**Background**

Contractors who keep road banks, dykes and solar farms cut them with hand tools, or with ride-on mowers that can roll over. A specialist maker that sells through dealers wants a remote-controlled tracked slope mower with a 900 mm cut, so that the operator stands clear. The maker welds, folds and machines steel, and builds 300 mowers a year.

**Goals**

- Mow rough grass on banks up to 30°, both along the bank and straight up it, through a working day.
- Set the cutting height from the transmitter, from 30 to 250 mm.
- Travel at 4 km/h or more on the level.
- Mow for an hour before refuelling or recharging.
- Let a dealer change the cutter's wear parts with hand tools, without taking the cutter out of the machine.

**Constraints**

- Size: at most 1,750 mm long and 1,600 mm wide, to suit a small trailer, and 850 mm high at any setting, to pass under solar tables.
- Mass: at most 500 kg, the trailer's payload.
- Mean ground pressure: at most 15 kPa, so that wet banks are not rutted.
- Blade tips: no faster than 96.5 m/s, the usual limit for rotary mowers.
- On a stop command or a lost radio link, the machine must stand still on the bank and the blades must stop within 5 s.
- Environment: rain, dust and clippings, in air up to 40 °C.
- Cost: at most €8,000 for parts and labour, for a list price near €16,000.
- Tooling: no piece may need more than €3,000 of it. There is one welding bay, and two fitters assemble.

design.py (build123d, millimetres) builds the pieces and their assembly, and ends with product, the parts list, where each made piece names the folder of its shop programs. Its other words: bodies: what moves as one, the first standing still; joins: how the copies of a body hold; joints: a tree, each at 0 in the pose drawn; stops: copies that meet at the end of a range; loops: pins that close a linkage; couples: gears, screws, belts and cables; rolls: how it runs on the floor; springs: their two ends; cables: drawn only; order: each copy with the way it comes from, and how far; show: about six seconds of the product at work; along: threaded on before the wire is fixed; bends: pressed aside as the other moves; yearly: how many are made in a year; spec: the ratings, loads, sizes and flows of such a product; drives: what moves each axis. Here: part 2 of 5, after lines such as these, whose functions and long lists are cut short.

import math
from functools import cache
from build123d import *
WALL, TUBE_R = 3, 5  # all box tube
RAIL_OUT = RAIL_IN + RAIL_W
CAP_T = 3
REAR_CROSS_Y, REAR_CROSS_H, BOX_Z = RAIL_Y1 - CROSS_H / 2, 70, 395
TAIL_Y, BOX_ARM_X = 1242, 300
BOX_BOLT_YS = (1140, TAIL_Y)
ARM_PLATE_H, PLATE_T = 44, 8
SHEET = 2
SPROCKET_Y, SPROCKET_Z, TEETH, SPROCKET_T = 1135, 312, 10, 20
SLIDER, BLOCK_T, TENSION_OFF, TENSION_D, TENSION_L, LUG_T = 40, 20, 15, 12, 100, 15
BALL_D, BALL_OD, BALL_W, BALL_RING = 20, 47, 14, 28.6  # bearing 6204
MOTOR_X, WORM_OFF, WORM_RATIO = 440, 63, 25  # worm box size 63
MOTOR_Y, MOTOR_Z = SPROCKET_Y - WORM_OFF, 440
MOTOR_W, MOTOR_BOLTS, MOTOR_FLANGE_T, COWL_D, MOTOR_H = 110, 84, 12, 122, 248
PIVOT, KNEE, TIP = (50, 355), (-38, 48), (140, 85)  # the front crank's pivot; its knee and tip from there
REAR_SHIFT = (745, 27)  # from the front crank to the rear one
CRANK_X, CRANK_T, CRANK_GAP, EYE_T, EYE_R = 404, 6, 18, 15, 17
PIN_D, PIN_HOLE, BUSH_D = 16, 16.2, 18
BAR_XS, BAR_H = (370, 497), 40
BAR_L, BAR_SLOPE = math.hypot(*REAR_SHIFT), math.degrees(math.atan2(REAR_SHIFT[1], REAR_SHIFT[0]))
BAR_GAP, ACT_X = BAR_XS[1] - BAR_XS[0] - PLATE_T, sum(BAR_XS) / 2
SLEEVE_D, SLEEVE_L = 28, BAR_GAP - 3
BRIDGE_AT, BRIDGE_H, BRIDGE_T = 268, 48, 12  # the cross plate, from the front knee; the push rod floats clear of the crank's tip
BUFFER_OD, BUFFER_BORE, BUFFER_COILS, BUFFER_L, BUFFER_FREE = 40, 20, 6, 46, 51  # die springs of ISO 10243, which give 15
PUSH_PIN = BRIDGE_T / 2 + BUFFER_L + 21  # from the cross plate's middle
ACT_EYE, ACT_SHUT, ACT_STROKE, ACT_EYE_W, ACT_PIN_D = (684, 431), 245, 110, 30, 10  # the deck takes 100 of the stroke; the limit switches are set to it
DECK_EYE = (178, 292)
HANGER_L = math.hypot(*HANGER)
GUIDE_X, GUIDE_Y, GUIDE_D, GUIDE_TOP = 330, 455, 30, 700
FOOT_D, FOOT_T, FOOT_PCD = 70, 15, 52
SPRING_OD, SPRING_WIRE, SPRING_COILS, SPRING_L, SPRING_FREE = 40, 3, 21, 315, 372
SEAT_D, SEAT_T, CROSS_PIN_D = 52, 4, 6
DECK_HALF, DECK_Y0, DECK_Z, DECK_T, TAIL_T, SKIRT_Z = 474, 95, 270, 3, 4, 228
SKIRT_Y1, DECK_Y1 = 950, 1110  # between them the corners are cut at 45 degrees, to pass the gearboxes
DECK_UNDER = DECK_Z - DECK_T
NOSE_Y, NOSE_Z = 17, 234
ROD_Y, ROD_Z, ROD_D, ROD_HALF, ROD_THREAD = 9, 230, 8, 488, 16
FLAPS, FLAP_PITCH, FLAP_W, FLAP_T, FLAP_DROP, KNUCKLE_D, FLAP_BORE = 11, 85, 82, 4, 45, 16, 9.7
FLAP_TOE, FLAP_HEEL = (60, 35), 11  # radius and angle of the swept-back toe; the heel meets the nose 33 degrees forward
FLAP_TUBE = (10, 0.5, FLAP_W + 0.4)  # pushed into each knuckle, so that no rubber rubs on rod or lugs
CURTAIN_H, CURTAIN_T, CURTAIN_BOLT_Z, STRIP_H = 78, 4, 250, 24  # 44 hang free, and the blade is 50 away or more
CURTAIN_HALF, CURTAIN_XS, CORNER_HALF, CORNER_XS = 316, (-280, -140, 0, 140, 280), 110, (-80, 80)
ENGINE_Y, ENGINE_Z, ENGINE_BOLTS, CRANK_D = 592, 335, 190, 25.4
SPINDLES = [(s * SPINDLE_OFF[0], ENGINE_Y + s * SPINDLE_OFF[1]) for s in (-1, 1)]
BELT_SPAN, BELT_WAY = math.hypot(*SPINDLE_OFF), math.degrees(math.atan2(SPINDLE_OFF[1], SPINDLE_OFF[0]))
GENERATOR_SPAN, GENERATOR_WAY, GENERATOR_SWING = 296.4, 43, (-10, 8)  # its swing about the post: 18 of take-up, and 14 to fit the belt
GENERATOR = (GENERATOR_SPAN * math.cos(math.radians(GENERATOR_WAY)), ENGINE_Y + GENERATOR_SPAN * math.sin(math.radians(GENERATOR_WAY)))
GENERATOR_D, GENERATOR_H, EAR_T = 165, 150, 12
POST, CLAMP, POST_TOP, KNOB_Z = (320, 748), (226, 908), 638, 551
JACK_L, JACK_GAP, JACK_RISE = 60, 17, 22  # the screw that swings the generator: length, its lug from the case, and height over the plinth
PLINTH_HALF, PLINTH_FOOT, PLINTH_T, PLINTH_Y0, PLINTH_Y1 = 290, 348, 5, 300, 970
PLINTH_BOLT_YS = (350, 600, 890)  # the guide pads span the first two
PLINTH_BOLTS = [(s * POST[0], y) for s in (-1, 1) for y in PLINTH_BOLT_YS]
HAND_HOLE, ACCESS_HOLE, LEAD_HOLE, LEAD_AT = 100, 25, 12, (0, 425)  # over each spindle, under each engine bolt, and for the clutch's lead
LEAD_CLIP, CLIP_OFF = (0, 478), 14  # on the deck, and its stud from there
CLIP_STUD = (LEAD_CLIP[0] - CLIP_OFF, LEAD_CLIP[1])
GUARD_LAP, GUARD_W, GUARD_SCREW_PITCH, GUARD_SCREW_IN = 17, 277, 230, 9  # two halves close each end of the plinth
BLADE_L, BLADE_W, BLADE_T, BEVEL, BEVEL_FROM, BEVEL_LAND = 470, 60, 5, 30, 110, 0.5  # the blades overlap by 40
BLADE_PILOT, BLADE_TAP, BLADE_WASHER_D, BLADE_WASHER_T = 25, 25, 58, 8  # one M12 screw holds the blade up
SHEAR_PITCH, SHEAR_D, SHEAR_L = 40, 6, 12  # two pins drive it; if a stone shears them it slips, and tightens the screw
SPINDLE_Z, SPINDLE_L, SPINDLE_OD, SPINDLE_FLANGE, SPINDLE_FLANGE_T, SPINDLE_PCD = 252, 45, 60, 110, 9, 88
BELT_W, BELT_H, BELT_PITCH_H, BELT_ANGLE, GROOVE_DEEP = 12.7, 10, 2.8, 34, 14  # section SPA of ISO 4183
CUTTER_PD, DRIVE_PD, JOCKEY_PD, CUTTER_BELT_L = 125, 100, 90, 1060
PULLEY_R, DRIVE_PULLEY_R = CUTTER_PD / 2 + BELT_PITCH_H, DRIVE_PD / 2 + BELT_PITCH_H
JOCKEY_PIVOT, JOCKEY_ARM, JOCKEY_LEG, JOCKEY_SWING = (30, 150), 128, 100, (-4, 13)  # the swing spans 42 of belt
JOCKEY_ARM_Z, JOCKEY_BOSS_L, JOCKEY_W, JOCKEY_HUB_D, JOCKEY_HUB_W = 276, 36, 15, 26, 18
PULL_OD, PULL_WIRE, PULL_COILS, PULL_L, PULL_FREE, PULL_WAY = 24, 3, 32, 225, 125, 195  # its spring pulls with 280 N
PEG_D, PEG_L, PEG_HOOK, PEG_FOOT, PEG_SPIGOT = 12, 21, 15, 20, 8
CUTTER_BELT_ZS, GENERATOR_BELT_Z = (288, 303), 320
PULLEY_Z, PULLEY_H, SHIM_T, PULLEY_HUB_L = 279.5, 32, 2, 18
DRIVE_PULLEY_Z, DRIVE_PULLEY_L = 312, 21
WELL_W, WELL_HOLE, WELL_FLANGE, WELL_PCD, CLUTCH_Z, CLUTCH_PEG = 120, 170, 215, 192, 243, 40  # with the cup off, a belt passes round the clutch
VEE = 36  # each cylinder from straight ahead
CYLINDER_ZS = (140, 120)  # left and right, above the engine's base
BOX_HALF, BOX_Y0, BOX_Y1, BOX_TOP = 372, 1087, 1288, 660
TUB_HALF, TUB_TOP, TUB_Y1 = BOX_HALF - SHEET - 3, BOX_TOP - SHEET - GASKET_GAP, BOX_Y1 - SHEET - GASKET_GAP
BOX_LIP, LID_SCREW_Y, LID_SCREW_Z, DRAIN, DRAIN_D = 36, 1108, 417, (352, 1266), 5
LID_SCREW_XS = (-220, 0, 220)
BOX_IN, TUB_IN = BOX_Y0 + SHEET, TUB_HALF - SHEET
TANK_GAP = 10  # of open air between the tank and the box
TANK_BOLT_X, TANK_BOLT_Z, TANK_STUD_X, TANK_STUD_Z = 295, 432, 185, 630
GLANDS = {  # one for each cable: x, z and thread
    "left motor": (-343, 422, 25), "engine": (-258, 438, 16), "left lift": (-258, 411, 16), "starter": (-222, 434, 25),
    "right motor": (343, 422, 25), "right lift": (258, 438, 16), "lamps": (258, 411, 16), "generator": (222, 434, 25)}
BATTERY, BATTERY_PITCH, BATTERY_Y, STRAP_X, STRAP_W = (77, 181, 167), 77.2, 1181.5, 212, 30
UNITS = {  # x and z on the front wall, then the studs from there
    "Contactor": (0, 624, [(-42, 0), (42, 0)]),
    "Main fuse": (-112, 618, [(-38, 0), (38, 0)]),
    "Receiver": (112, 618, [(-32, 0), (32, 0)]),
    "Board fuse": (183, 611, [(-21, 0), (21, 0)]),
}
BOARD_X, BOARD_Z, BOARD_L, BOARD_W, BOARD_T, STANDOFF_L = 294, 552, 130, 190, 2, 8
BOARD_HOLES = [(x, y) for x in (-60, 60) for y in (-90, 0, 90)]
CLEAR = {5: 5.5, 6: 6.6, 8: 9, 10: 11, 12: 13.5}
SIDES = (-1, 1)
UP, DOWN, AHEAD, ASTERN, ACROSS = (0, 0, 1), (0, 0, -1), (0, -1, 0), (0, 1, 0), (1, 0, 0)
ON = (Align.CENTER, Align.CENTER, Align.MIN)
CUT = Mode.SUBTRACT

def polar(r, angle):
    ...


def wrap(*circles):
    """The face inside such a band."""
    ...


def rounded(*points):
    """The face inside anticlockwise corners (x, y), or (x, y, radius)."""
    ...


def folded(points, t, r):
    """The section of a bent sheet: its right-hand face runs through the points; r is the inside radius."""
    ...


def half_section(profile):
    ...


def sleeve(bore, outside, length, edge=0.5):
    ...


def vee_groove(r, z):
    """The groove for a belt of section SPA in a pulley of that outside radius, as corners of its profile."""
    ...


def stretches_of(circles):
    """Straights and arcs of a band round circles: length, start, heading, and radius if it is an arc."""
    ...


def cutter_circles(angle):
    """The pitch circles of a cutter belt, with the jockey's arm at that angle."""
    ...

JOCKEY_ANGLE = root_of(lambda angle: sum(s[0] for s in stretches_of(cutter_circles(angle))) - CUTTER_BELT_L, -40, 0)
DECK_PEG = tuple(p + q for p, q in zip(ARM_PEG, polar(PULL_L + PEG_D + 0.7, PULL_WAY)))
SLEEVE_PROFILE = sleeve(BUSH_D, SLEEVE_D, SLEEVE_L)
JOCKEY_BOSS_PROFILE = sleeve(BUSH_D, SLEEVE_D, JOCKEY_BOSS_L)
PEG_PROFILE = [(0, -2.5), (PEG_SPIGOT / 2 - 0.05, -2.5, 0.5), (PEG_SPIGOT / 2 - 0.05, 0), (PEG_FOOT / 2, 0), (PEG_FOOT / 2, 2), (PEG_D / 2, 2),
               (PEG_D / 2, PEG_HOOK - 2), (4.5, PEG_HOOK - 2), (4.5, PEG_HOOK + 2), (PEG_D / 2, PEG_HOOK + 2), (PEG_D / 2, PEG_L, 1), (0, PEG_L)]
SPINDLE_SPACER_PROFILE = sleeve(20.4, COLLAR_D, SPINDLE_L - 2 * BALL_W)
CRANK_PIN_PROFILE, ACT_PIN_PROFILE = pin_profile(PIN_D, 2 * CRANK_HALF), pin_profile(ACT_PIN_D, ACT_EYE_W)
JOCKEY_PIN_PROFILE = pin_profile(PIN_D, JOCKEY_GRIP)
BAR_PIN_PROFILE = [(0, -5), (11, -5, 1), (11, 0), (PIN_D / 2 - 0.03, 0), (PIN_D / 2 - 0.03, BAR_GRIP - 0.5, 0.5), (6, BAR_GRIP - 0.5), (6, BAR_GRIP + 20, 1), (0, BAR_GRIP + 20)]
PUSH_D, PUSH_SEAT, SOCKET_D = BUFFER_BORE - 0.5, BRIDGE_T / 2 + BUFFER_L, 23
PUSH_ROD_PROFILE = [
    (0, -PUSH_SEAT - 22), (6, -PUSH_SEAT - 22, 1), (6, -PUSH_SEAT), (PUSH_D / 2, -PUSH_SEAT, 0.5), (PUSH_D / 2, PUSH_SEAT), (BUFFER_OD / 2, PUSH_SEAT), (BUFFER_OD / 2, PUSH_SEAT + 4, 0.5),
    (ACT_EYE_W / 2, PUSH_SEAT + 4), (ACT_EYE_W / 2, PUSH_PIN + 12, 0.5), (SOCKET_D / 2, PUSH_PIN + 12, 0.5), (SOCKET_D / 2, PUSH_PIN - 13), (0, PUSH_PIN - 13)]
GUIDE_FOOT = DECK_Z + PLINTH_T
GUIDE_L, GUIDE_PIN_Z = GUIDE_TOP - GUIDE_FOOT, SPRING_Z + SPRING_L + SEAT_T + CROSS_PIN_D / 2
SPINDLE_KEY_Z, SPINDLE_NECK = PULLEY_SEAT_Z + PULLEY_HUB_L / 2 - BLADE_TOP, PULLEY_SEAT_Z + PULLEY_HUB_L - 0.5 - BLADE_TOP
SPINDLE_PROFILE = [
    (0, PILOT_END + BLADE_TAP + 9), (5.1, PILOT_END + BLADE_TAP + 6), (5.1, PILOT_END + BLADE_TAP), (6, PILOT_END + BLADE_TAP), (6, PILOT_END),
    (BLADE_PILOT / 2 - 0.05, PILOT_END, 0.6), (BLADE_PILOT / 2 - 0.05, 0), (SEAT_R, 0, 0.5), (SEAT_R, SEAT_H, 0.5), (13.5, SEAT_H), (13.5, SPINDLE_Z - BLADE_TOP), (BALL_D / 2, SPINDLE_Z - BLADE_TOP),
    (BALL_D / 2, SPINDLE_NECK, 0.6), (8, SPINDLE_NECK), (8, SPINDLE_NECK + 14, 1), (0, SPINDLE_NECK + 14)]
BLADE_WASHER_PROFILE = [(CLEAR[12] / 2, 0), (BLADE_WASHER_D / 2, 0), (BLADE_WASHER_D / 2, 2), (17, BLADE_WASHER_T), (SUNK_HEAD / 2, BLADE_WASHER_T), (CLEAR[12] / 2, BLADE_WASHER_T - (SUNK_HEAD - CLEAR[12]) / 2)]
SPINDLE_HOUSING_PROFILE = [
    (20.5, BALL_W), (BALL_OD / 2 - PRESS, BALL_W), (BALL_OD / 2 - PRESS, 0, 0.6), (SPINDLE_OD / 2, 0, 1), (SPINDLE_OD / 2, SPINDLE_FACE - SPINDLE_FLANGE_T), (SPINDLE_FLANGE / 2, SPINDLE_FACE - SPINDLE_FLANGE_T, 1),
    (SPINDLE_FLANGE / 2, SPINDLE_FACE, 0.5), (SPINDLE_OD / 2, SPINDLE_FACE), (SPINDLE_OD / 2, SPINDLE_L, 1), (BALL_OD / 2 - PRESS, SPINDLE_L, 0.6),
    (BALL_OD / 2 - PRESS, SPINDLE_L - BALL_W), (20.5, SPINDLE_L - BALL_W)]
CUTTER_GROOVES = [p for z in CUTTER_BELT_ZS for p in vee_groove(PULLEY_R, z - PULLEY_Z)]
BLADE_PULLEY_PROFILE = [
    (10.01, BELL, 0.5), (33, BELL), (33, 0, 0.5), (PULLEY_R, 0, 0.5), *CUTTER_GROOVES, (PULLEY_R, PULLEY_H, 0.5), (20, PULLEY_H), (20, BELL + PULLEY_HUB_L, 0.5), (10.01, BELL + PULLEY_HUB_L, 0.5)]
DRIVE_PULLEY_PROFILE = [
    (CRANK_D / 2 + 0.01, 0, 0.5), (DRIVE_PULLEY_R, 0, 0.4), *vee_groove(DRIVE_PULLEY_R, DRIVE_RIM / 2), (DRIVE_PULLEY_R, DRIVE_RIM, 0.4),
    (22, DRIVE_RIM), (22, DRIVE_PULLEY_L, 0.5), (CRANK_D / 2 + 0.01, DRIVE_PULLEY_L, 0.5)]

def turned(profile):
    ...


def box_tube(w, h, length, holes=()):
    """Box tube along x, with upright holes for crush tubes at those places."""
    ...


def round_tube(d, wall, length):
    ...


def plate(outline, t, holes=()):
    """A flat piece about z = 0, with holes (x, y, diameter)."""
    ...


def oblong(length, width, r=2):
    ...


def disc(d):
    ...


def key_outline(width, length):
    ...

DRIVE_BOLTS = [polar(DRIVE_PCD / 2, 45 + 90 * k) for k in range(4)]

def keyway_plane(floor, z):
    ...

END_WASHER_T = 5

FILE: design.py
# The worm box stands about its output axis (x); the worm is upright, ahead of it.
GEAR_HALF, GEAR_TOP = RAIL_OUT - MOTOR_X, MOTOR_Z - SPROCKET_Z
MOTOR_HOLES = [(a * MOTOR_BOLTS / 2, b * MOTOR_BOLTS / 2) for a in SIDES for b in SIDES]


def make_gearbox_case():
    with BuildPart() as case:
        extrude(Plane.YZ * rounded((-70, -72, 12), (74, -72, 12), (74, 72, 12), (-70, 72, 12)), amount=44, both=True)
        Cylinder(58, 2 * GEAR_HALF, rotation=(0, 90, 0))
        with Locations((0, -WORM_OFF, -70)):
            Cylinder(35, GEAR_TOP + 70, align=ON)
        extrude(Pos(0, -WORM_OFF, GEAR_TOP) * oblong(MOTOR_W, MOTOR_W, 12), amount=-MOTOR_FLANGE_T)
        with Locations((0, 74, 0)), GridLocations(16, 0, 5, 1):
            Box(4, 12, 110)  # cooling ribs
        with Locations((0, 40, 72)):
            Cylinder(7, 10, align=ON)  # vent plug
        Cylinder(56, 60, rotation=(0, 90, 0), mode=CUT)
        Cylinder(37.5, 92, rotation=(0, 90, 0), mode=CUT)
        Cylinder(22.55, 2 * GEAR_HALF, rotation=(0, 90, 0), mode=CUT)
        with Locations(*[(s * GEAR_HALF, 0, 0) for s in SIDES]):
            Cylinder(30, 20, rotation=(0, 90, 0), mode=CUT)
            with Locations(*[(0, *p) for p in DRIVE_BOLTS]):
                Cylinder(4, 40, rotation=(0, 90, 0), mode=CUT)
        with Locations((0, -WORM_OFF, -62)):
            Cylinder(26, GEAR_TOP + 62, align=ON, mode=CUT)
        with Locations(*[(x, y - WORM_OFF, GEAR_TOP) for x, y in MOTOR_HOLES]):
            Cylinder(4, 2 * MOTOR_FLANGE_T, mode=CUT)
    return case.part


def make_worm():
    with BuildPart() as worm:  # its thread is not drawn
        revolve(half_section([(0, -61.9), (12.45, -61.9), (12.45, -46.9), (15, -46.9), (15, 71.9), (12.45, 71.9), (12.45, 87.1), (16, 87.1), (16, GEAR_TOP - 4), (9.5, GEAR_TOP - 4), (9.5, 90), (0, 90)]), Axis.Z)
        with Locations((0, 0, 90)):
            Box(12.3, 6, 40, align=(Align.MIN, Align.CENTER, Align.MIN), mode=CUT)
    return worm.part


def make_worm_wheel():
    with BuildPart() as wheel:  # its teeth are not drawn
        half = [(47.5, 14), (36, 14), (26, 29.9), (22.45, 29.9), (22.45, 59), (12.5, 59, 0.6)]
        revolve(half_section([(p[0], -p[1], *p[2:]) for p in half[::-1]] + half), Axis.Z)
        Box(12.5 + 3.3, 8, 120, align=(Align.MIN, Align.CENTER, Align.CENTER), mode=CUT)
    return wheel.part


def make_ring(bore, outside, width):
    return turned(sleeve(bore, outside, width, 0.3))


# The track motor stands on its flange.
MOTOR_BODY = (66, 190)


def make_motor_housing():
    low, high = MOTOR_BODY
    with BuildPart() as housing:
        extrude(oblong(MOTOR_W, MOTOR_W, 12), amount=MOTOR_FLANGE_T)
        with Locations((0, 0, MOTOR_FLANGE_T)):
            Cone(42, 47, low - MOTOR_FLANGE_T, align=ON)
        extrude(Pos(0, 0, low) * oblong(MOTOR_W + 4, MOTOR_W + 4, 22), amount=12)
        with BuildSketch(Plane.XY.offset(low + 12)):
            RectangleRounded(MOTOR_W, MOTOR_W, 20)
            with PolarLocations(MOTOR_W / 2, 4), GridLocations(0, 11, 1, 6):
                Rectangle(8, 6, mode=CUT)
        extrude(amount=high - low - 12)
        revolve(half_section([(0, 0), (36, 0), (36, 50), (14, 50), (14, 58), (BALL_OD / 2, 58), (BALL_OD / 2, 72), (48, 72), (48, high - 18), (BALL_OD / 2, high - 18), (BALL_OD / 2, high - 4), (14, high - 4), (14, high), (0, high)]), Axis.Z, mode=CUT)
        with Locations(*MOTOR_HOLES):
            Cylinder(CLEAR[8] / 2, 2 * MOTOR_FLANGE_T, mode=CUT)
    return housing.part


def make_motor_stator():
    return turned([(28, 88), (31, 88), (31, 77), (44, 77), (44, 88), (48, 88), (48, 156), (44, 156), (44, 167), (31, 167), (31, 156), (28, 156)])


def make_motor_rotor():
    high = MOTOR_BODY[1]
    with BuildPart() as rotor:
        revolve(half_section([(0, -36), (9.49, -36, 0.6), (9.49, 0), (9.97, 0), (9.97, 72.1), (13, 72.1), (13, 88), (27.3, 88), (27.3, 156), (13, 156), (13, high - 18.1), (9.97, high - 18.1),
                              (9.97, high + 2), (34, high + 2), (34, high + 7), (9.97, high + 7), (9.97, high + 32), (46, high + 32), (46, high + 35), (9.97, high + 35), (9.97, high + 46), (0, high + 46)]), Axis.Z)
        with Locations((0, 0, -34)):
            Box(12, 6, 28, align=(Align.MIN, Align.CENTER, Align.MIN))  # key
        with Locations((0, 0, high + 35)), PolarLocations(30, 8):
            Box(32, 2, 11, align=ON)  # fan
    return rotor.part


def make_motor_brake():
    return turned([(36, 0), (44, 0), (44, 28), (11, 28), (11, 7.3), (36, 7.3)])


def make_motor_cowl():
    low = MOTOR_BODY[1] - 2
    with BuildPart() as cowl:
        for inset, mode in ((0, Mode.ADD), (2, CUT)):
            side = MOTOR_W + 4 - 2 * inset
            loft([Pos(0, 0, z) * oblong(w, w, r) for z, w, r in ((low, side, 22 - inset), (low + 14, side, 22 - inset), (low + 32, COWL_D - 2 * inset, COWL_D / 2 - 2 - inset),
                                                                 (MOTOR_H - 7, COWL_D - 2 * inset, COWL_D / 2 - 2 - inset), (MOTOR_H - inset, COWL_D - 14, COWL_D / 2 - 9))], ruled=True, mode=mode)
        with BuildSketch(Plane.XY.offset(MOTOR_H)):
            Circle(6)
            for r, count in ((16, 6), (29, 12), (42, 18)):
                with PolarLocations(r, count):
                    Circle(4.5)
        extrude(amount=-3, mode=CUT)
        with Locations((-28, -MOTOR_W / 2 - 3, low + 7)):
            Cylinder(4, 2, rotation=(90, 0, 0))  # its screw
    return cowl.part


# ================================================================ deck lift
def make_crank_plate():
    hollow = (19, 27, -12)  # of the L: it clears the crossmember
    return plate(wrap((0, 0, EYE_R), hollow, (*TIP, EYE_R), (*KNEE, 22)), CRANK_T, [(0, 0, PIN_HOLE), (*KNEE, SLEEVE_D + 0.2), (*TIP, PIN_HOLE)])


def make_crank_sleeve():
    return turned(SLEEVE_PROFILE)


def make_hanger():
    return plate(wrap((0, 0, EYE_R), (HANGER_L, 0, EYE_R)), EYE_T, [(0, 0, BUSH_D), (HANGER_L, 0, BUSH_D)])


def make_lift_bar():
    return plate(Pos(BAR_L / 2, 0) * oblong(BAR_L + BAR_H, BAR_H, 3), PLATE_T, [(0, 0, PIN_HOLE), (BRIDGE_AT, 0, CLEAR[8]), (BAR_L, 0, PIN_HOLE)])


BRIDGE_TAP = 15


def cross_plate_blank():
    return plate(oblong(BAR_GAP, BRIDGE_H, 4), BRIDGE_T, [(0, 0, PUSH_D + 0.4)])


def make_cross_plate():
    blank = cross_plate_blank()
    with BuildPart() as bridge:  # a bolt at each end holds it between the bars while it is welded
        add(blank)
        for s in SIDES:
            hole = Location((s * BAR_GAP / 2, 0, 0), (0, -s * 90, 0))
            revolve(hole * half_section([(0, 0), (4, 0), (4, BRIDGE_TAP), (3.4, BRIDGE_TAP), (3.4, BRIDGE_TAP + 4), (0, BRIDGE_TAP + 6)]), Axis.X, mode=CUT)
    return bridge.part


def make_crank_pin():
    return turned(CRANK_PIN_PROFILE)


def make_actuator_pin():
    return turned(ACT_PIN_PROFILE)


def make_bar_pin():
    return turned(BAR_PIN_PROFILE)


def make_push_rod():
    with BuildPart() as rod:
        revolve(half_section(PUSH_ROD_PROFILE), Axis.Z)
        with Locations((0, 0, PUSH_PIN)):
            Cylinder(ACT_PIN_D / 2, BUFFER_OD, rotation=(0, 90, 0), mode=CUT)
    return rod.part


def make_buffer_spring():
    with BuildPart() as spring:  # its coils are drawn as rings
        revolve(half_section(sleeve(BUFFER_BORE, BUFFER_OD, BUFFER_L)), Axis.Z)
        for k in range(1, BUFFER_COILS):
            z = k * BUFFER_L / BUFFER_COILS
            revolve(half_section([(BUFFER_BORE / 2 + 2, z - 1), (BUFFER_OD / 2 - 1, z - 1), (BUFFER_OD / 2, z - 2), (BUFFER_OD / 2, z + 2), (BUFFER_OD / 2 - 1, z + 1), (BUFFER_BORE / 2 + 2, z + 1)]), Axis.Z, mode=CUT)
    return spring.part


def make_buffer_seat():
    return plate(disc(BUFFER_OD), SEAT_T, [(0, 0, 12.5)])


def make_deck_spring():
    return round_tube(SPRING_OD, SPRING_WIRE, SPRING_L)


def make_spring_seat():
    return plate(disc(SEAT_D), SEAT_T, [(0, 0, GUIDE_D + 0.4)])


def make_guide_rod():
    with BuildPart() as rod:  # it ends inside its foot, which leaves room for the lower weld
        with Locations((0, 0, 4)):
            Cylinder(GUIDE_D / 2, GUIDE_L - 4, align=ON)
        with Locations((0, 0, GUIDE_PIN_Z - GUIDE_FOOT)):
            Cylinder(CROSS_PIN_D / 2, 2 * GUIDE_D, rotation=(0, 90, 0), mode=CUT)
    return rod.part


FOOT_BOLTS = [polar(FOOT_PCD / 2, 45 + 90 * k) for k in range(4)]


def make_guide_foot():
    return plate(disc(FOOT_D), FOOT_T, [(0, 0, GUIDE_D + 0.2), *[(*p, 8) for p in FOOT_BOLTS]])


ACT_MOTOR_OFF, ACT_ROD_D = 42, 20


def make_actuator_housing():
    with BuildPart() as housing:  # about its rear pin (y), with the rod along z
        extrude(Pos(0, 0, 22) * wrap((0, 0, 22), (ACT_MOTOR_OFF, 0, 23)), amount=34)
        extrude(Plane.XZ * wrap((0, 0, 13), (15, 22), (-15, 22)), amount=ACT_EYE_W / 2, both=True)
        extrude(Pos(0, 0, 56) * oblong(34, 32, 7), amount=ACT_SHUT - 90)
        extrude(Pos(0, 0, ACT_SHUT - 34) * oblong(38, 36, 8), amount=12)
        with Locations((0, 0, 60)):
            Cylinder(ACT_ROD_D / 2 + 0.05, ACT_SHUT, align=ON, mode=CUT)
        Box(60, PLATE_T + 0.6, 42, mode=CUT)
        Cylinder(ACT_PIN_D / 2 + 0.05, 2 * ACT_EYE_W, rotation=(90, 0, 0), mode=CUT)
    return housing.part


def make_actuator_motor():
    with BuildPart() as motor:
        with Locations((ACT_MOTOR_OFF, 0, 56)):
            Cylinder(21, 92, align=ON)
        fillet(motor.edges().sort_by(Axis.Z)[-1], 5)
        with Locations((ACT_MOTOR_OFF, 0, 56)), GridLocations(46, 0, 2, 1):
            Box(10, 42, 92, align=ON, mode=CUT)  # the flats of its can
        with Locations((ACT_MOTOR_OFF, 0, 148)):
            Cylinder(7, 4, align=ON)
            with GridLocations(0, 25, 1, 2):
                Cylinder(3, 2.5, align=ON)  # its screws
    return motor.part


def make_actuator_rod():
    with BuildPart() as rod:  # about its pin
        revolve(half_section([(0, 64 - ACT_SHUT), (ACT_ROD_D / 2, 64 - ACT_SHUT), (ACT_ROD_D / 2, 10, 2), (0, 10)]), Axis.Z)
        Cylinder(ACT_PIN_D / 2 + 0.05, 2 * ACT_EYE_W, rotation=(90, 0, 0), mode=CUT)
    return rod.part


# ================================================================ deck and cutter; the sheets stand about the machine's middle at the front
SPINDLE_BOLTS = [polar(SPINDLE_PCD / 2, 45 + 90 * k) for k in range(4)]
ENGINE_HOLES = [(a * ENGINE_BOLTS / 2, b * ENGINE_BOLTS / 2) for a in SIDES for b in SIDES]
WELL_BOLTS = [polar(WELL_PCD / 2, 90 * k) for k in range(4)]
WELL_PLACE = Location((0, ENGINE_Y, 0), (0, 0, BELT_WAY))  # a flat side faces each blade
CLINCH_HOLE = 8.7
CUTTER_PLACES = {s: Location((0, ENGINE_Y, 0), (0, 0, BELT_WAY + 90 - 90 * s)) for s in SIDES}  # x runs toward that side's spindle
GUIDE_BOLTS = [(s * GUIDE_X + x, GUIDE_Y + y) for s in SIDES for x, y in FOOT_BOLTS]
TAIL_IN = DECK_Y1 - TAIL_T
TAIL_CORNER = [(DECK_HALF - DECK_T - (TAIL_IN - SKIRT_Y1), TAIL_IN), (DECK_HALF - DECK_T, SKIRT_Y1)]  # the ends of the right corner's inner face


def tail_face(s):
    """The middle of the tail's inner face at its bolts: of the left corner (-1), the rear (0) or the right corner (1); z points out."""
    (x0, y0), (x1, y1) = TAIL_CORNER
    x, y = polar(1, 90 - 45 * s)
    return Location(Plane((s * (x0 + x1) / 2, (y0 + y1) / 2 if s else y0, CURTAIN_BOLT_Z), x_dir=(-y, x, 0), z_dir=(x, y, 0)))


def well_bore():
    return oblong(WELL_W - 2 * WALL, WELL_W - 2 * WALL, TUBE_R - WALL)


def make_deck_shell():
    flat, corner_out = DECK_HALF - DECK_T - 5, sum(TAIL_CORNER[1]) + TAIL_T * math.sqrt(2)  # where the bend begins; x + y along the corner
    edge = [(flat, SKIRT_Y1), (flat, corner_out - flat), (corner_out - DECK_Y1, DECK_Y1, 9)]
    with BuildPart() as shell:
        extrude(Plane.XZ.offset(-DECK_Y0) * folded([(DECK_HALF, SKIRT_Z), (DECK_HALF, DECK_Z), (-DECK_HALF, DECK_Z), (-DECK_HALF, SKIRT_Z)], DECK_T, 5), amount=DECK_Y0 - SKIRT_Y1)
        extrude(Pos(0, 0, DECK_UNDER) * rounded(*edge, *[(-x, *rest) for x, *rest in edge[::-1]]), amount=DECK_T)
        with BuildSketch(Plane.XY.offset(DECK_Z)):
            with Locations(*SPINDLES):
                Circle(SPINDLE_OD / 2 + 0.15)
                with Locations(*SPINDLE_BOLTS):
                    Circle(CLEAR[8] / 2)
            with Locations(WELL_PLACE):
                Circle(WELL_HOLE / 2)
                with Locations(*WELL_BOLTS):
                    Circle(CLINCH_HOLE / 2)
            for d, place in ((PIN_HOLE, JOCKEY_PIVOT), (PEG_SPIGOT + 0.2, DECK_PEG)):
                with Locations(*CUTTER_PLACES.values()), Locations(place):
                    Circle(d / 2)
            for d, places in ((ACCESS_HOLE, [(x, ENGINE_Y + y) for x, y in ENGINE_HOLES]), (CLEAR[10], PLINTH_BOLTS), (CLEAR[12], [POST]), (CLEAR[8], GUIDE_BOLTS), (5, [CLIP_STUD])):
                with Locations(*places):
                    Circle(d / 2)
        extrude(amount=-DECK_T, mode=CUT)
    return shell.part


def make_deck_nose():
    with BuildPart() as nose:
        extrude(Plane.YZ * folded([(NOSE_Y, NOSE_Z), (DECK_Y0, NOSE_Z), (DECK_Y0, DECK_Z)], DECK_T, 5), amount=DECK_HALF, both=True)
    return nose.part


def make_nose_cheek():
    return plate(rounded((-9, -8, 6), (14, -8, 8), (40, SKIRT_Z - ROD_Z, 8), (133, SKIRT_Z - ROD_Z, 2), (133, 29, 2), (88, 29, 8), (75, 9, 8), (-9, 9, 6)), DECK_T, [(0, 0, ROD_D + 0.4)])


def make_flap_lug():
    under = NOSE_Z - ROD_Z
    return plate(wrap((0, 0, 7), (38, SKIRT_Z - ROD_Z), (38, under), (NOSE_Y - ROD_Y - 1, under)), SHEET, [(0, 0, ROD_D + 0.4)])

def make_deck_tail():
    with BuildPart() as tail:  # it reaches 9 below the cut, as the skirts do
        extrude(Pos(0, 0, SKIRT_Z) * folded([(-x, y) for x, y in TAIL_CORNER[::-1]] + TAIL_CORNER, TAIL_T, 5), amount=DECK_UNDER - SKIRT_Z, dir=UP)
        with Locations(*[tail_face(s) * Pos(x, 0) for s in (-1, 0, 1) for x in (CORNER_XS if s else CURTAIN_XS)]):
            Cylinder(CLEAR[6] / 2, 3 * TAIL_T, mode=CUT)
    return tail.part


def curtain(half, xs):
    return plate(Pos(0, (STRIP_H - CURTAIN_H) / 2) * oblong(2 * half, CURTAIN_H, 4), CURTAIN_T, [(x, 0, CLEAR[6]) for x in xs])


def strip(half, xs):
    return plate(oblong(2 * half, STRIP_H), CAP_T, [(x, 0, CLEAR[6]) for x in xs])


def make_rear_curtain():
    return curtain(CURTAIN_HALF, CURTAIN_XS)


def make_corner_curtain():
    return curtain(CORNER_HALF, CORNER_XS)


def make_curtain_strip():
    return strip(CURTAIN_HALF, CURTAIN_XS)


def make_corner_strip():
    return strip(CORNER_HALF, CORNER_XS)


def deck_lug(height):
    return plate(wrap((0, 0, EYE_R), (-28, -height), (28, -height)), CRANK_T, [(0, 0, PIN_HOLE)])


def make_front_deck_lug():
    return deck_lug(DECK_EYE[1] - DECK_Z)


def make_rear_deck_lug():
    return deck_lug(DECK_EYE[1] + REAR_SHIFT[1] - DECK_Z)


def make_guide_pad():
    bolts = [(POST[0] - GUIDE_X, y - GUIDE_Y) for y in PLINTH_BOLT_YS[:2]]  # it carries the rod's moment to two plinth bolts
    return plate(Pos(0, (bolts[0][1] + bolts[1][1]) / 2) * oblong(FOOT_D, 280, 8), PLATE_T, [*[(*p, CLEAR[8]) for p in FOOT_BOLTS], *[(*p, CLEAR[10]) for p in bolts]])


WELL_L = DECK_UNDER - SKIRT_Z - 2 * CAP_T


def make_clutch_well():
    return box_tube(WELL_W, WELL_W, WELL_L)


def make_well_floor():
    return plate(oblong(WELL_W, WELL_W, TUBE_R), CAP_T, [(0, 0, 36), (CLUTCH_PEG, 0, 14)])  # the clutch's peg floats in its hole


def make_well_flange():
    return plate(disc(WELL_FLANGE) - well_bore(), CAP_T, [(*p, CLEAR[6]) for p in WELL_BOLTS])


GUARD_X = GUARD_W / 2 + 1
GUARD_SCREWS = [(s * GUARD_X + k * GUARD_SCREW_PITCH / 2, y) for y in (PLINTH_Y0 + GUARD_SCREW_IN, PLINTH_Y1 - GUARD_SCREW_IN) for s in SIDES for k in SIDES]


def make_plinth():
    wall, foot = PLINTH_HALF, DECK_Z + PLINTH_T
    with BuildPart() as plinth:
        extrude(Plane.XZ.offset(-PLINTH_Y0) * folded([(PLINTH_FOOT, foot), (wall, foot), (wall, ENGINE_Z), (-wall, ENGINE_Z), (-wall, foot), (-PLINTH_FOOT, foot)], PLINTH_T, 5), amount=PLINTH_Y0 - PLINTH_Y1)
        with BuildSketch(Plane.XY.offset(DECK_Z)):  # a lobe under each guide's foot
            with Locations(*[(s * GUIDE_X, GUIDE_Y) for s in SIDES]):
                Circle(FOOT_D / 2 + 2)
            Rectangle(2 * GUIDE_X, 2 * DECK_Y1, mode=CUT)
        extrude(amount=PLINTH_T)
        with BuildSketch():
            for d, places in ((120, [(0, ENGINE_Y)]), (CLEAR[10], PLINTH_BOLTS + [(x, ENGINE_Y + y) for x, y in ENGINE_HOLES]), (CLEAR[12], [POST]), (CLEAR[8], GUIDE_BOLTS),
                              (10, [CLAMP]), (5, GUARD_SCREWS), (HAND_HOLE, SPINDLES), (LEAD_HOLE, [LEAD_AT]), (88, [GENERATOR])):
                with Locations(*places):
                    Circle(d / 2)
        extrude(amount=ENGINE_Z, mode=CUT)
    return plinth.part


def make_belt_guard():
    with BuildPart() as guard:  # about the plinth's top edge, which it closes
        extrude(Plane.YZ * folded([(GUARD_LAP, SHEET), (-SHEET - 2, SHEET), (-SHEET - 2, DECK_Z + 9 - ENGINE_Z)], SHEET, SHEET), amount=GUARD_W / 2, both=True)
        with Locations(*[(s * GUARD_SCREW_PITCH / 2, GUARD_SCREW_IN) for s in SIDES]):
            Hole(CLEAR[5] / 2)
    return guard.part


def flap_line():
    """The middle of a flap's section, from its rod to its tip."""
    r, sweep_back = FLAP_TOE
    return Wire([Edge.make_line((0, 0), (0, -FLAP_DROP)), Edge.make_circle(r, Plane((r, -FLAP_DROP, 0)), 180, 180 + sweep_back)])


def make_flap():
    draft = KNUCKLE_D / 2 * math.tan(math.radians(1))
    with BuildPart() as flap:  # about its rod; it is rubber, so it buckles when the deck sets it on the ground
        extrude(Plane.YZ * wrap((0, 0, KNUCKLE_D / 2), (0, FLAP_HEEL, FLAP_T / 2)), amount=FLAP_W / 2, both=True)
        with BuildSketch(Plane.XY.offset(-KNUCKLE_D)):
            half = [(FLAP_W / 2 - draft, -KNUCKLE_D / 2), (FLAP_W / 2, -FLAP_T / 2), (FLAP_W / 2, FLAP_T / 2), (FLAP_W / 2 - draft, KNUCKLE_D / 2)]
            Polygon(*half, *[(-x, -y) for x, y in half], align=None)
        extrude(amount=2 * KNUCKLE_D, mode=Mode.INTERSECT)
        extrude(Plane.YZ * Face(flap_line().offset_2d(FLAP_T / 2)), amount=FLAP_W / 2, both=True)
        Cylinder(FLAP_BORE / 2, 2 * FLAP_W, rotation=(0, 90, 0), mode=CUT)
    return flap.part


def make_flap_sleeve():
    return round_tube(*FLAP_TUBE)


def make_flap_rod():
    with BuildPart() as rod:
        Cylinder(ROD_D / 2, 2 * ROD_HALF, rotation=(0, 90, 0))
    return rod.part


def make_blade():
    rise = BLADE_T - BEVEL_LAND
    with BuildPart() as blade:
        with BuildSketch():
            Circle(BLADE_L / 2)
            Rectangle(BLADE_L, BLADE_W, mode=Mode.INTERSECT)
            Circle(BLADE_PILOT / 2 + 0.1, mode=CUT)
            with GridLocations(SHEAR_PITCH, 0, 2, 1):
                Circle(SHEAR_D / 2 + 0.2, mode=CUT)
        extrude(amount=BLADE_T)
        for turn in (0, 180):
            edge = Plane.YZ.offset(BEVEL_FROM) * wrap((-BLADE_W / 2, BEVEL_LAND), (rise / math.tan(math.radians(BEVEL)) - BLADE_W / 2, BLADE_T), (-BLADE_W / 2, BLADE_T))
            extrude(Rot(0, 0, turn) * edge, amount=BLADE_L / 2, mode=CUT)
    return blade.part


def make_blade_washer():
    return turned(BLADE_WASHER_PROFILE)


SPINDLE_KEY = (BALL_D / 2 - 3.5, SPINDLE_KEY_Z, 14)  # floor, middle, length; DIN 6885, 6 x 6


def make_spindle():
    with BuildPart() as spindle:
        revolve(half_section(SPINDLE_PROFILE), Axis.Z)
        extrude(keyway_plane(*SPINDLE_KEY[:2]) * key_outline(6, SPINDLE_KEY[2]), amount=6, mode=CUT)
        with GridLocations(SHEAR_PITCH, 0, 2, 1):
            Hole(SHEAR_D / 2)
    return spindle.part


def make_spindle_housing():
    with BuildPart() as housing:
        revolve(half_section(SPINDLE_HOUSING_PROFILE), Axis.Z)
        with Locations(*SPINDLE_BOLTS):
            Hole(CLEAR[8] / 2)
    return housing.part


def make_spindle_ring():
    return plate(disc(SPINDLE_FLANGE), PLATE_T, [(0, 0, SPINDLE_OD + 0.6), *[(*p, 8) for p in SPINDLE_BOLTS]])


def make_spindle_spacer():
    return turned(SPINDLE_SPACER_PROFILE)


def keyed(profile, width, reach):
    with BuildPart() as pulley:
        revolve(half_section(profile), Axis.Z)
        Box(reach, width, 200, align=(Align.MIN, Align.CENTER, Align.CENTER), mode=CUT)
    return pulley.part


BLADE_KEYWAY, DRIVE_KEYWAY = (6, 12.8), (6.35, 15.7)  # width, and reach from the axis


def make_blade_pulley():
    return keyed(BLADE_PULLEY_PROFILE, *BLADE_KEYWAY)


def make_drive_pulley():
    return keyed(DRIVE_PULLEY_PROFILE, *DRIVE_KEYWAY)


def belt_round(circles):
    """A belt of section SPA round pitch circles."""
    low, stretches = BELT_W / 2 - BELT_H * math.tan(math.radians(BELT_ANGLE / 2)), stretches_of(circles)
    section = wrap((BELT_PITCH_H, -BELT_W / 2), (BELT_PITCH_H, BELT_W / 2), (BELT_PITCH_H - BELT_H, low), (BELT_PITCH_H - BELT_H, -low))
    with BuildPart() as belt:
        for length, (x, y), a, r in stretches:
            heading = Vector(math.cos(a), math.sin(a))
            face = Plane((x, y, 0), x_dir=(heading.Y, -heading.X, 0), z_dir=-heading) * section
            if r:
                revolve(face, Axis((x - r * heading.Y, y + r * heading.X, 0), UP), math.degrees(length / r))
            else:
                extrude(face, amount=length, dir=heading)
    return belt.part


def make_v_belt():
    return belt_round(cutter_circles(JOCKEY_ANGLE))


def make_generator_belt():
    return belt_round([(0, 0, DRIVE_PD / 2), (GENERATOR_SPAN, 0, DRIVE_PD / 2)])


def make_jockey_arm():
    return plate(wrap((0, 0, 22), (JOCKEY_ARM, 0, 13), (36, 36, -20), (0, JOCKEY_LEG, 12)), CRANK_T, [(0, 0, SLEEVE_D + 0.2), (JOCKEY_ARM, 0, 10), (0, JOCKEY_LEG, PEG_SPIGOT + 0.2)])


def make_jockey_boss():
    return turned(JOCKEY_BOSS_PROFILE)


def make_jockey_pin():
    return turned(JOCKEY_PIN_PROFILE)


def make_spring_peg():
    return turned(PEG_PROFILE)


def make_jockey_spring():
    return round_tube(PULL_OD, PULL_WIRE, PULL_L)  # its hooks lie in the pegs' grooves and are not drawn


def make_jockey_pulley():
    r, bore = JOCKEY_PD / 2 + BELT_PITCH_H, JOCKEY_HUB_D / 2 + 0.05
    return turned([(bore, -JOCKEY_W / 2), (r, -JOCKEY_W / 2), *vee_groove(r, 0), (r, JOCKEY_W / 2), (bore, JOCKEY_W / 2)])


def make_jack_lug():
    return plate(wrap((0, 0, 14), (-20, -JACK_RISE), (20, -JACK_RISE)), LUG_T, [(0, 0, 10)])


def make_lead_clip():
    with BuildPart() as clip:  # about its stud; the lead runs along y
        extrude(Pos(3, 0) * oblong(CLIP_OFF + 8, 13, 1), amount=1.6)
        with Locations((CLIP_OFF, 0, 4.5)):
            Cylinder(4.5, 13, rotation=(90, 0, 0))
            Cylinder(2.55, 13, rotation=(90, 0, 0), mode=CUT)
        Hole(CLEAR[5] / 2)
    return clip.part


def make_clutch_pulley():
    return keyed([(CRANK_D / 2 + 0.01, CLUTCH_Z - PULLEY_Z), (20, CLUTCH_Z - PULLEY_Z), (20, -21.5), (52, -21.5), (52, -6.5), (30, -6.5), (30, -6), (52, -6), (52, 0), (PULLEY_R, 0), *CUTTER_GROOVES,
                  (PULLEY_R, PULLEY_H), (20, PULLEY_H), (20, DRIVE_PULLEY_Z - PULLEY_Z), (CRANK_D / 2 + 0.01, DRIVE_PULLEY_Z - PULLEY_Z)], *DRIVE_KEYWAY)


def make_clutch_coil():
    with BuildPart() as coil:
        revolve(half_section(sleeve(40.1, 104, 14.4)), Axis.Z)
        with Locations((CLUTCH_PEG, 0, SKIRT_Z - CLUTCH_Z)):
            Cylinder(4.9, CLUTCH_Z - SKIRT_Z, align=ON)  # keeps it from turning
    return coil.part


def make_clutch_washer():
    return plate(disc(46), END_WASHER_T, [(0, 0, CLEAR[12])])


POST_TUBE, CLAMP_TUBE = (20, 3.5, ENGINE_Z - DECK_Z - PLINTH_T), (16, 2.5, KNOB_Z - ENGINE_Z - EAR_T)  # diameter, wall, length
JOCKEY_TUBE, TANK_TUBE = (16, 2.5, CUTTER_BELT_ZS[1] - CUTTER_BELT_ZS[0]), (16, 2.5, TANK_GAP)


def make_jockey_spacer():
    return round_tube(*JOCKEY_TUBE)


def make_post_spacer():
    return round_tube(*POST_TUBE)


def make_clamp_tube():
    return round_tube(*CLAMP_TUBE)


def make_clamp_knob():
    with BuildPart() as knob:
        revolve(half_section([(5, 0), (13, 0), (20, 12), (21, 44, 5), (0, 44), (0, 30), (5, 30)]), Axis.Z)
        with Locations((0, 0, 14)), PolarLocations(24, 6):
            Cylinder(6, 32, align=ON, mode=CUT)
    return knob.part


def make_loom_holder():
    with BuildPart() as holder:
        revolve(half_section([(6, 0), (14, 0, 1), (14, 44, 2), (0, 44), (0, 38), (6, 38)]), Axis.Z)
        with Locations((-24, 0, 30)):
            Cylinder(13, 14, rotation=(90, 0, 0))
            Cylinder(8, 14, rotation=(90, 0, 0), mode=CUT)
    return holder.part


# ================================================================ generator and engine, about their shafts on the plinth
GENERATOR_EARS = [(p[0] - GENERATOR[0], p[1] - GENERATOR[1]) for p in (POST, CLAMP)]
SHOULDER = DRIVE_PULLEY_Z + DRIVE_PULLEY_L - ENGINE_Z
GENERATOR_END, CRANK_END = DRIVE_PULLEY_Z + 1 - ENGINE_Z, CLUTCH_Z + 9 - ENGINE_Z
POST_EAR_H = 145


def make_generator_case():
    r, (post, clamp) = GENERATOR_D / 2, GENERATOR_EARS
    with BuildPart() as case:
        revolve(half_section([(17.55, 0), (r, 0), (r, 40), (r - 3, 40), (r - 3, 100), (r, 100), (r, GENERATOR_H, 12), (30, GENERATOR_H), (30, GENERATOR_H + 8, 2), (0, GENERATOR_H + 8), (0, GENERATOR_H),
                              (17.55, GENERATOR_H), (17.55, 134), (54, 134), (54, 16), (17.55, 16)]), Axis.Z)
        with Locations((0, 0, 108)), PolarLocations(r, 24):
            Box(20, 7, 50, align=ON, mode=CUT)  # cooling slots
        reach, way = math.dist(post, clamp), math.degrees(math.atan2(clamp[1] - post[1], clamp[0] - post[0]))
        ends = [way - angle for angle in GENERATOR_SWING]
        extrude(wrap((0, 0, 50), *[(post[0] + x, post[1] + y, 17) for angle in (ends[1], way, ends[0]) for x, y in [polar(reach, angle)]]) - disc(60), amount=EAR_T)
        extrude(wrap((post[0] * 0.75, post[1] * 0.75, 12), (*post, 15)), amount=POST_EAR_H)
        with Locations(post):
            Hole(6.15)
        with BuildSketch():
            SlotArc(Edge.make_circle(reach, Plane((*post, 0)), *ends[::-1]), CLEAR[10])
        extrude(amount=EAR_T, mode=CUT)
    return case.part


def shaft_end(z, depth):
    """The first corners of a shaft's profile: its end, tapped M12."""
    return [(0, z + depth), (6, z + depth), (6, z), (CRANK_D / 2, z, 0.6), (CRANK_D / 2, SHOULDER), (17.5, SHOULDER)]


ENGINE_KEY_FLOOR = CRANK_D / 2 - 3.6  # 1/4 inch key
GENERATOR_KEY, ENGINE_KEY = (SHOULDER - 10, 16), (SHOULDER - 38, 70)  # middle, length


def make_generator_rotor():
    with BuildPart() as rotor:
        revolve(half_section([*shaft_end(GENERATOR_END, 26), (17.5, 16.2), (24, 16.2), (24, 36), (53, 36), (53, 110), (24, 110), (24, 133.8), (17.5, 133.8), (17.5, GENERATOR_H - 2), (0, GENERATOR_H - 2)]), Axis.Z)
        extrude(keyway_plane(ENGINE_KEY_FLOOR, GENERATOR_KEY[0]) * key_outline(6.35, GENERATOR_KEY[1]), amount=6, mode=CUT)
    return rotor.part


def make_crankshaft():
    with BuildPart() as shaft:  # with flywheel and fan; throws and pistons are left out
        revolve(half_section([*shaft_end(CRANK_END, 30), (17.5, 30.2), (26, 30.2), (26, 70), (70, 70), (70, 90), (22, 90), (22, 130), (70, 130), (70, 150), (26, 150), (26, 164.8), (17.5, 164.8),
                              (17.5, 200), (104, 200), (104, 236), (18, 236), (18, 270), (0, 270)]), Axis.Z)
        with Locations((0, 0, 236)), PolarLocations(78, 18):
            Box(52, 3, 34, align=ON)
        extrude(keyway_plane(ENGINE_KEY_FLOOR, ENGINE_KEY[0]) * key_outline(6.35, ENGINE_KEY[1]), amount=6, mode=CUT)
    return shaft.part


def cylinder_plane(s, reach):
    """Square to that side's cylinder, so far from the crankshaft; y is up."""
    x, y = polar(1, -90 + s * VEE)
    return Plane((x * reach, y * reach, CYLINDER_ZS[s > 0]), x_dir=(-y, x, 0), z_dir=(x, y, 0))


HEAD_W, HEAD_H, HEAD_END = 116, 100, 320


def make_crankcase():
    with BuildPart() as case:
        extrude(oblong(ENGINE_BOLTS + 40, ENGINE_BOLTS + 40, 20), amount=24)
        revolve(half_section([(0, 0), (112, 0), (124, 50), (130, 50), (130, 62), (124, 62), (124, 180, 14), (40, 180), (40, 196), (0, 196)]), Axis.Z)
        for s in SIDES:
            extrude(cylinder_plane(s, 100) * disc(94), amount=HEAD_END - 104)
            for reach in range(140, 250, 10):
                extrude(cylinder_plane(s, reach) * oblong(HEAD_W + 6, HEAD_H + 4, 16), amount=3)
            extrude(cylinder_plane(s, 252) * oblong(HEAD_W - 24, HEAD_H, 8), amount=HEAD_END - 252)
            for reach in range(252, HEAD_END - 20, 10):
                extrude(cylinder_plane(s, reach) * oblong(HEAD_W + 6, HEAD_H, 10), amount=4)
            extrude(cylinder_plane(s, HEAD_END - 14) * oblong(HEAD_W - 6, HEAD_H, 14), amount=14)
        with Locations((0, 0, SHROUD_LOW - 8)), PolarLocations(146, 2, 60, 120):
            Box(64, 24, 8, align=ON)  # the shroud stands on these
        revolve(half_section([(0, 0), (17.55, 0), (17.55, 30), (104, 30), (116, 70), (116, 150), (100, 165), (17.55, 165), (17.55, 196), (0, 196)]), Axis.Z, mode=CUT)
        with Locations(*ENGINE_HOLES):
            Cylinder(5, 24, align=ON, mode=CUT)
    return case.part


def make_valve_cover():
    with BuildPart() as cover:
        extrude(oblong(HEAD_W - 6, HEAD_H - 4, 14), amount=5)
        loft([Pos(0, 0, z) * rounded(*[(a * w / 2, b * h / 2, 8) for a, b in ((1, -0.55), (1, 0.55), (0.6, 1), (-0.6, 1), (-1, 0.55), (-1, -0.55), (-0.6, -1), (0.6, -1))])
              for z, w, h in ((5, 102, 92), (26, 98, 88), (34, 84, 78))], ruled=True)
        with Locations((0, 0, 5)):
            with GridLocations(90, 76, 2, 2):
                Cylinder(5.5, 6, align=ON)  # its screws
            with GridLocations(96, 10, 2, 5):
                Box(8, 3, 20, align=ON)
    return cover.part


SHROUD_LOW, SHROUD_TOP, RING_D, RING_BORE, RING_TOP = 172, 294, 268, 230, 309
SHROUD_ROWS = [(SHROUD_LOW, 174, 214, -124, 122, -194), (244, 172, 211, -123, 120, -192), (274, 160, 162, -146, 110, -186), (SHROUD_TOP, 144, 112, -122, 80, -150)]  # z, rear radius, shoulder x y, nose x y


def shroud_body(inset):
    return Solid.make_loft([Pos(0, 0, z - inset * (k > 1) - 1 * (inset > 0 and k == 0)) * wrap((0, 0, rear - inset), (-sx, sy, 20 - inset), (-nx, ny, 14 - inset), (nx, ny, 14 - inset), (sx, sy, 20 - inset)).outer_wire()
                            for k, (z, rear, sx, sy, nx, ny) in enumerate(SHROUD_ROWS)], True)


def cylinder_rooms():
    return [Solid.extrude(cylinder_plane(s, 100) * oblong(HEAD_W + 8, HEAD_H + 6, 2), cylinder_plane(s, 0).z_dir * 260) for s in SIDES]


def make_shroud():
    with BuildPart() as shroud:
        add(shroud_body(0))
        for s in SIDES:  # four slanted grooves on each shoulder
            for k in range(4):
                groove = Rot(0, 0, s * 59 - 90) * Pos(174, -s * (6 + 33 * k), SHROUD_LOW + 90) * key_outline(4, 64)
                add(Solid.extrude(groove, (0, 0, 40)) - shroud_body(1.5), mode=CUT)
        with Locations((0, 0, SHROUD_TOP - 3)):
            Cone(143, 139, 9, align=ON)
        add([shroud_body(3), *cylinder_rooms()], mode=CUT)
        Cylinder(RING_BORE / 2, 2 * RING_TOP, mode=CUT)
    return shroud.part


def make_fan_ring():
    with BuildPart() as ring:
        revolve(half_section([(RING_BORE / 2, SHROUD_TOP + 6), (RING_D / 2, SHROUD_TOP + 6), (RING_D / 2, RING_TOP), (RING_BORE / 2, RING_TOP)]), Axis.Z)
        fillet(ring.edges().group_by(Axis.Z)[-1], 3.5)
    return ring.part


def make_fan_screen():
    with BuildPart() as screen:
        with BuildSketch(Plane.XY.offset(SHROUD_TOP + 6)):
            for r in range(115, 30, -10):
                Circle(r)
                Circle(r - 4, mode=CUT)
            Circle(26)
        extrude(amount=4)
        with Locations((0, 0, SHROUD_TOP + 6)):
            with PolarLocations(68, 16):
                Box(90, 3.5, 7, align=ON)
            with PolarLocations(90, 4, 56.25):
                Cylinder(11, 5, align=ON)
            Cylinder(24, 8, align=ON)
    return screen.part


CLEANER_HALF, CLEANER_FRONT, CLEANER_LOW, CLEANER_TOP, CLEANER_KNOB = 126, -342, 178, 280, (89, -248)


def make_air_cleaner():
    def plan(z, inset):
        x, y = CLEANER_HALF - inset, CLEANER_FRONT + inset
        return Pos(0, 0, z) * rounded((-x, -180), (-x, y, 58 - inset), (x, y, 58 - inset), (x, -180))

    with BuildPart() as cleaner:
        loft([plan(CLEANER_LOW, 0), plan(CLEANER_TOP - 14, 2), plan(CLEANER_TOP - 4, 8), plan(CLEANER_TOP, 18)], ruled=True)
        extrude(plan(CLEANER_TOP - 18, 0) - Pos(0, 1) * plan(CLEANER_TOP - 18, 3.5), amount=1.5, mode=CUT)  # the seam of its lid
        extrude(Pos(0, -250, CLEANER_TOP) * oblong(108, 92, 14), amount=-2, mode=CUT)
        extrude(Pos(0, -268, CLEANER_LOW + 18) * oblong(200, 100, 34), amount=72, mode=CUT)
        with Locations(*[(s * CLEANER_KNOB[0], CLEANER_KNOB[1], CLEANER_TOP) for s in SIDES]):
            Cylinder(17, 5, align=ON)
            Box(6, 30, 17, align=ON)
        add([shroud_body(0), *cylinder_rooms()], mode=CUT)
    return cleaner.part


def make_carburettor():
    with BuildPart() as carburettor:
        with Locations((0, -292, 104)):
            Cylinder(29, 40, align=ON)
        fillet(carburettor.edges().sort_by(Axis.Z)[0], 6)
        with Locations((0, -288, 144)):
            Box(66, 70, CLEANER_LOW - 144, align=ON)
        with Locations((0, -262, 161)):
            Cylinder(16, 170, rotation=(0, 90, 0))  # inlet manifold
        with Locations((0, -296, 104)), GridLocations(84, 0, 2, 1):
            Cylinder(7, 44, align=ON)  # throttle and choke levers
            Box(22, 10, 4, align=ON)
        with Locations((0, -296, 144)):
            Box(98, 14, 4, align=ON)
    return carburettor.part


def make_engine_baffle():
    with BuildPart() as baffle:
        extrude(Pos(0, 0, 62) * folded([(-112, -300), (-88, -337), (88, -337), (112, -300)], SHEET, 4), amount=42)
        with Locations((0, -341.5, 86)), GridLocations(56, 0, 2, 1):
            Cylinder(7, 9, rotation=(90, 0, 0))
        with Locations((0, -310, 102)):
            Box(50, 52, 2, align=ON)
    return baffle.part


SILENCER_Y, SILENCER_Z = -408, -2


def make_silencer():
    with BuildPart() as silencer:
        extrude(Plane.YZ * wrap((SILENCER_Y - 12, SILENCER_Z, 42), (SILENCER_Y + 12, SILENCER_Z, 42)), amount=165, both=True)
        extrude(Plane.YZ * wrap((SILENCER_Y - 12, SILENCER_Z, 40.5), (SILENCER_Y + 12, SILENCER_Z, 40.5)), amount=163, both=True, mode=CUT)
        for s in SIDES:
            with BuildLine() as pipe:
                FilletPolyline((s * 140, SILENCER_Y + 38, SILENCER_Z + 18), (s * 140, -256, 28), (s * 140, -256, CYLINDER_ZS[s > 0] - HEAD_H / 2), radius=30)
            with BuildSketch(Plane(pipe.wire() @ 0, z_dir=pipe.wire() % 0)):
                Circle(14)
            sweep(path=pipe.wire())
        with BuildLine() as tailpipe:  # it turns the gas up, away from the lift, the leads and the clippings
            FilletPolyline((163, SILENCER_Y, SILENCER_Z), (212, SILENCER_Y, SILENCER_Z), (212, SILENCER_Y, SILENCER_Z + 40), radius=28)
        for r, mode in ((14, Mode.ADD), (12.5, CUT)):
            sweep(Plane(tailpipe.wire() @ 0, z_dir=ACROSS) * disc(2 * r), path=tailpipe.wire(), mode=mode)
        with Locations((0, SILENCER_Y, SILENCER_Z - 41)):
            Cylinder(1.5, 4, mode=CUT)  # drain
    return silencer.part


def make_silencer_guard():
    with BuildPart() as guard:
        extrude(Plane.YZ * folded([(-346, 52), (-445, 52), (-474, 20), (-474, -30)], 1.5, 8), amount=180, both=True)
        with Locations((0, -338, 50.5)):
            Box(88, 2, 53, align=ON)
        with Locations((0, -343, 50.5)):
            Box(88, 10, 1.5, align=ON)
        with Locations((0, -338, 86)), GridLocations(56, 0, 2, 1):
            Cylinder(7, 9, rotation=(90, 0, 0), mode=CUT)
        with BuildSketch():
            with Locations((0, -360)), GridLocations(12, 0, 28, 1):
                Rectangle(6, 14)
            with Locations((-98, -408), (98, -408)), GridLocations(10, 0, 14, 1):
                Rectangle(5, 44)
            with Locations((0, -456)), GridLocations(10, 0, 33, 1):
                Rectangle(5, 18)
        extrude(amount=60, mode=CUT)
    return guard.part


def make_fuel_pump():
    with BuildPart() as pump:  # on the left cylinder, about its axis
        with Locations((-16, 84, 4)):
            Cylinder(29, 14, align=ON)
            Cylinder(22, 26, align=ON)
        with Locations((-16, 72, 14)):
            Cylinder(5, 84, rotation=(0, 90, 0))
    return pump.part


def make_pump_bracket():
    with BuildPart() as bracket:
        extrude(Plane.YZ.offset(-16) * folded([(HEAD_H / 2, 40), (HEAD_H / 2, 2), (130, 2), (130, 26)], SHEET, SHEET), amount=26, both=True)
    return bracket.part


def make_lifting_eye():
    with BuildPart() as eye:
        extrude(Plane.XY * folded([(-52, 68), (-30, 68), (-30, HEAD_H / 2), (40, HEAD_H / 2), (40, 76), (58, 76)], 2.5, 3), amount=26)
    return eye.part


DIPSTICK = (182, 98)


def make_dipstick_tube():
    with BuildPart() as tube:
        with BuildLine() as path:
            FilletPolyline((*polar(125, 28), 100), (*DIPSTICK, 130), (*DIPSTICK, 244), radius=25)
        with BuildSketch(Plane(path.wire() @ 0, z_dir=path.wire() % 0)):
            Circle(9)
        sweep(path=path.wire())
        Cylinder(124, 400, mode=CUT)
    return tube.part


def make_dipstick_cap():
    with BuildPart() as cap:
        with Locations((*DIPSTICK, 244)):
            Cylinder(19, 12, align=ON)
            Box(12, 58, 24, align=ON, rotation=(0, 0, 25))
        fillet(cap.edges().group_by(Axis.Z)[-1], 4)
    return cap.part


STARTER, STARTER_R, SOLENOID_R = (-150, 72), 36, 20
SOLENOID = (STARTER[0] - 8, STARTER[1] + 52)
STARTER_LEAD_D, TERMINAL_D, TERMINAL_Z, STARTER_TIE_ZS = 14.5, 14, 90, (116, 142)  # the lead rises from its terminal along the solenoid, and is tied to it twice
STARTER_LEAD = (SOLENOID[0], SOLENOID[1] + SOLENOID_R + STARTER_LEAD_D / 2)


def make_starter():
    with BuildPart() as starter:
        with Locations((*STARTER, 30)):
            Cylinder(STARTER_R, 138, align=ON)
        with Locations((*SOLENOID, 80)):
            Cylinder(SOLENOID_R, 70, align=ON)
        with Locations((*SOLENOID, TERMINAL_Z)):
            Cylinder(TERMINAL_D / 2, SOLENOID_R + STARTER_LEAD_D, rotation=(-90, 0, 0), align=ON)  # terminal, under its rubber boot
    return starter.part


def make_oil_filter():
    with BuildPart() as can:
        with Locations((-160, -24, 96)):
            Cylinder(34, 72, rotation=(0, 90, 0))
        fillet(can.edges().sort_by(Axis.X)[0], 8)
    return can.part


FUEL_FILTER = (-256, -172, 88)


def make_fuel_filter():
    with BuildPart() as body:
        with Locations(FUEL_FILTER):
            Cylinder(17, 44, rotation=(90, 0, 0))
            Cylinder(4, 76, rotation=(90, 0, 0))
        extrude(cylinder_plane(-1, 282) * Pos(-HEAD_W / 2 - 3 - 22, -38) * oblong(44, 4, 1), amount=4)  # its clip
    return body.part


def make_throttle_servo():
    with BuildPart() as servo:
        with Locations((0, -250, 104)):
            Box(42, 22, 40, align=ON)
        with Locations((10, -250, 98)):
            Cylinder(8, 6, align=ON)
    return servo.part


# ================================================================ rear box and tank, about the machine's middle at the front
def wall_holes():
    """(x, z, diameter) in the box's front wall."""
    return ([(x, z, d + 0.3) for x, z, d in GLANDS.values()] + [(s * TANK_BOLT_X, TANK_BOLT_Z, CLEAR[8]) for s in SIDES] + [(s * TANK_STUD_X, TANK_STUD_Z, 8) for s in SIDES]
            + [(x, z, 5) for x, z in UNIT_STUDS] + [(x, z, 4.2) for x, z in STANDOFFS])


UNIT_STUDS = [(x + u, z + v) for x, z, studs in UNITS.values() for u, v in studs]
STANDOFFS = [(BOARD_X + x, BOARD_Z + z) for x, z in BOARD_HOLES]
BOX_BOLTS = [(s * BOX_ARM_X, y) for s in SIDES for y in BOX_BOLT_YS]

def make_box_tub():
    with BuildPart() as tub:
        extrude(Plane.YZ * folded([(BOX_Y0 + BOX_LIP, TUB_TOP), (BOX_Y0, TUB_TOP), (BOX_Y0, BOX_Z), (TUB_Y1, BOX_Z), (TUB_Y1, BOX_Z + BOX_LIP)], SHEET, SHEET), amount=TUB_IN, both=True)
        for x, z, d in wall_holes():
            with Locations((x, BOX_Y0, z)):
                Cylinder(d / 2, 10, rotation=(90, 0, 0), mode=CUT)
        with Locations(*[(*p, BOX_Z) for p in BOX_BOLTS]):
            Cylinder(CLEAR[8] / 2, 10, mode=CUT)
        with Locations(*[(s * DRAIN[0], DRAIN[1], BOX_Z) for s in SIDES]):
            Cylinder(DRAIN_D / 2, 10, mode=CUT)
        with Locations(*[(x, LID_SCREW_Y, TUB_TOP) for x in LID_SCREW_XS], *[(s * STRAP_X, BATTERY_Y, BOX_Z) for s in SIDES]):
            Cylinder(CLINCH_HOLE / 2, 10, mode=CUT)
        with Locations(*[(x, TUB_Y1, LID_SCREW_Z) for x in LID_SCREW_XS]):
            Cylinder(CLINCH_HOLE / 2, 10, rotation=(90, 0, 0), mode=CUT)
    return tub.part
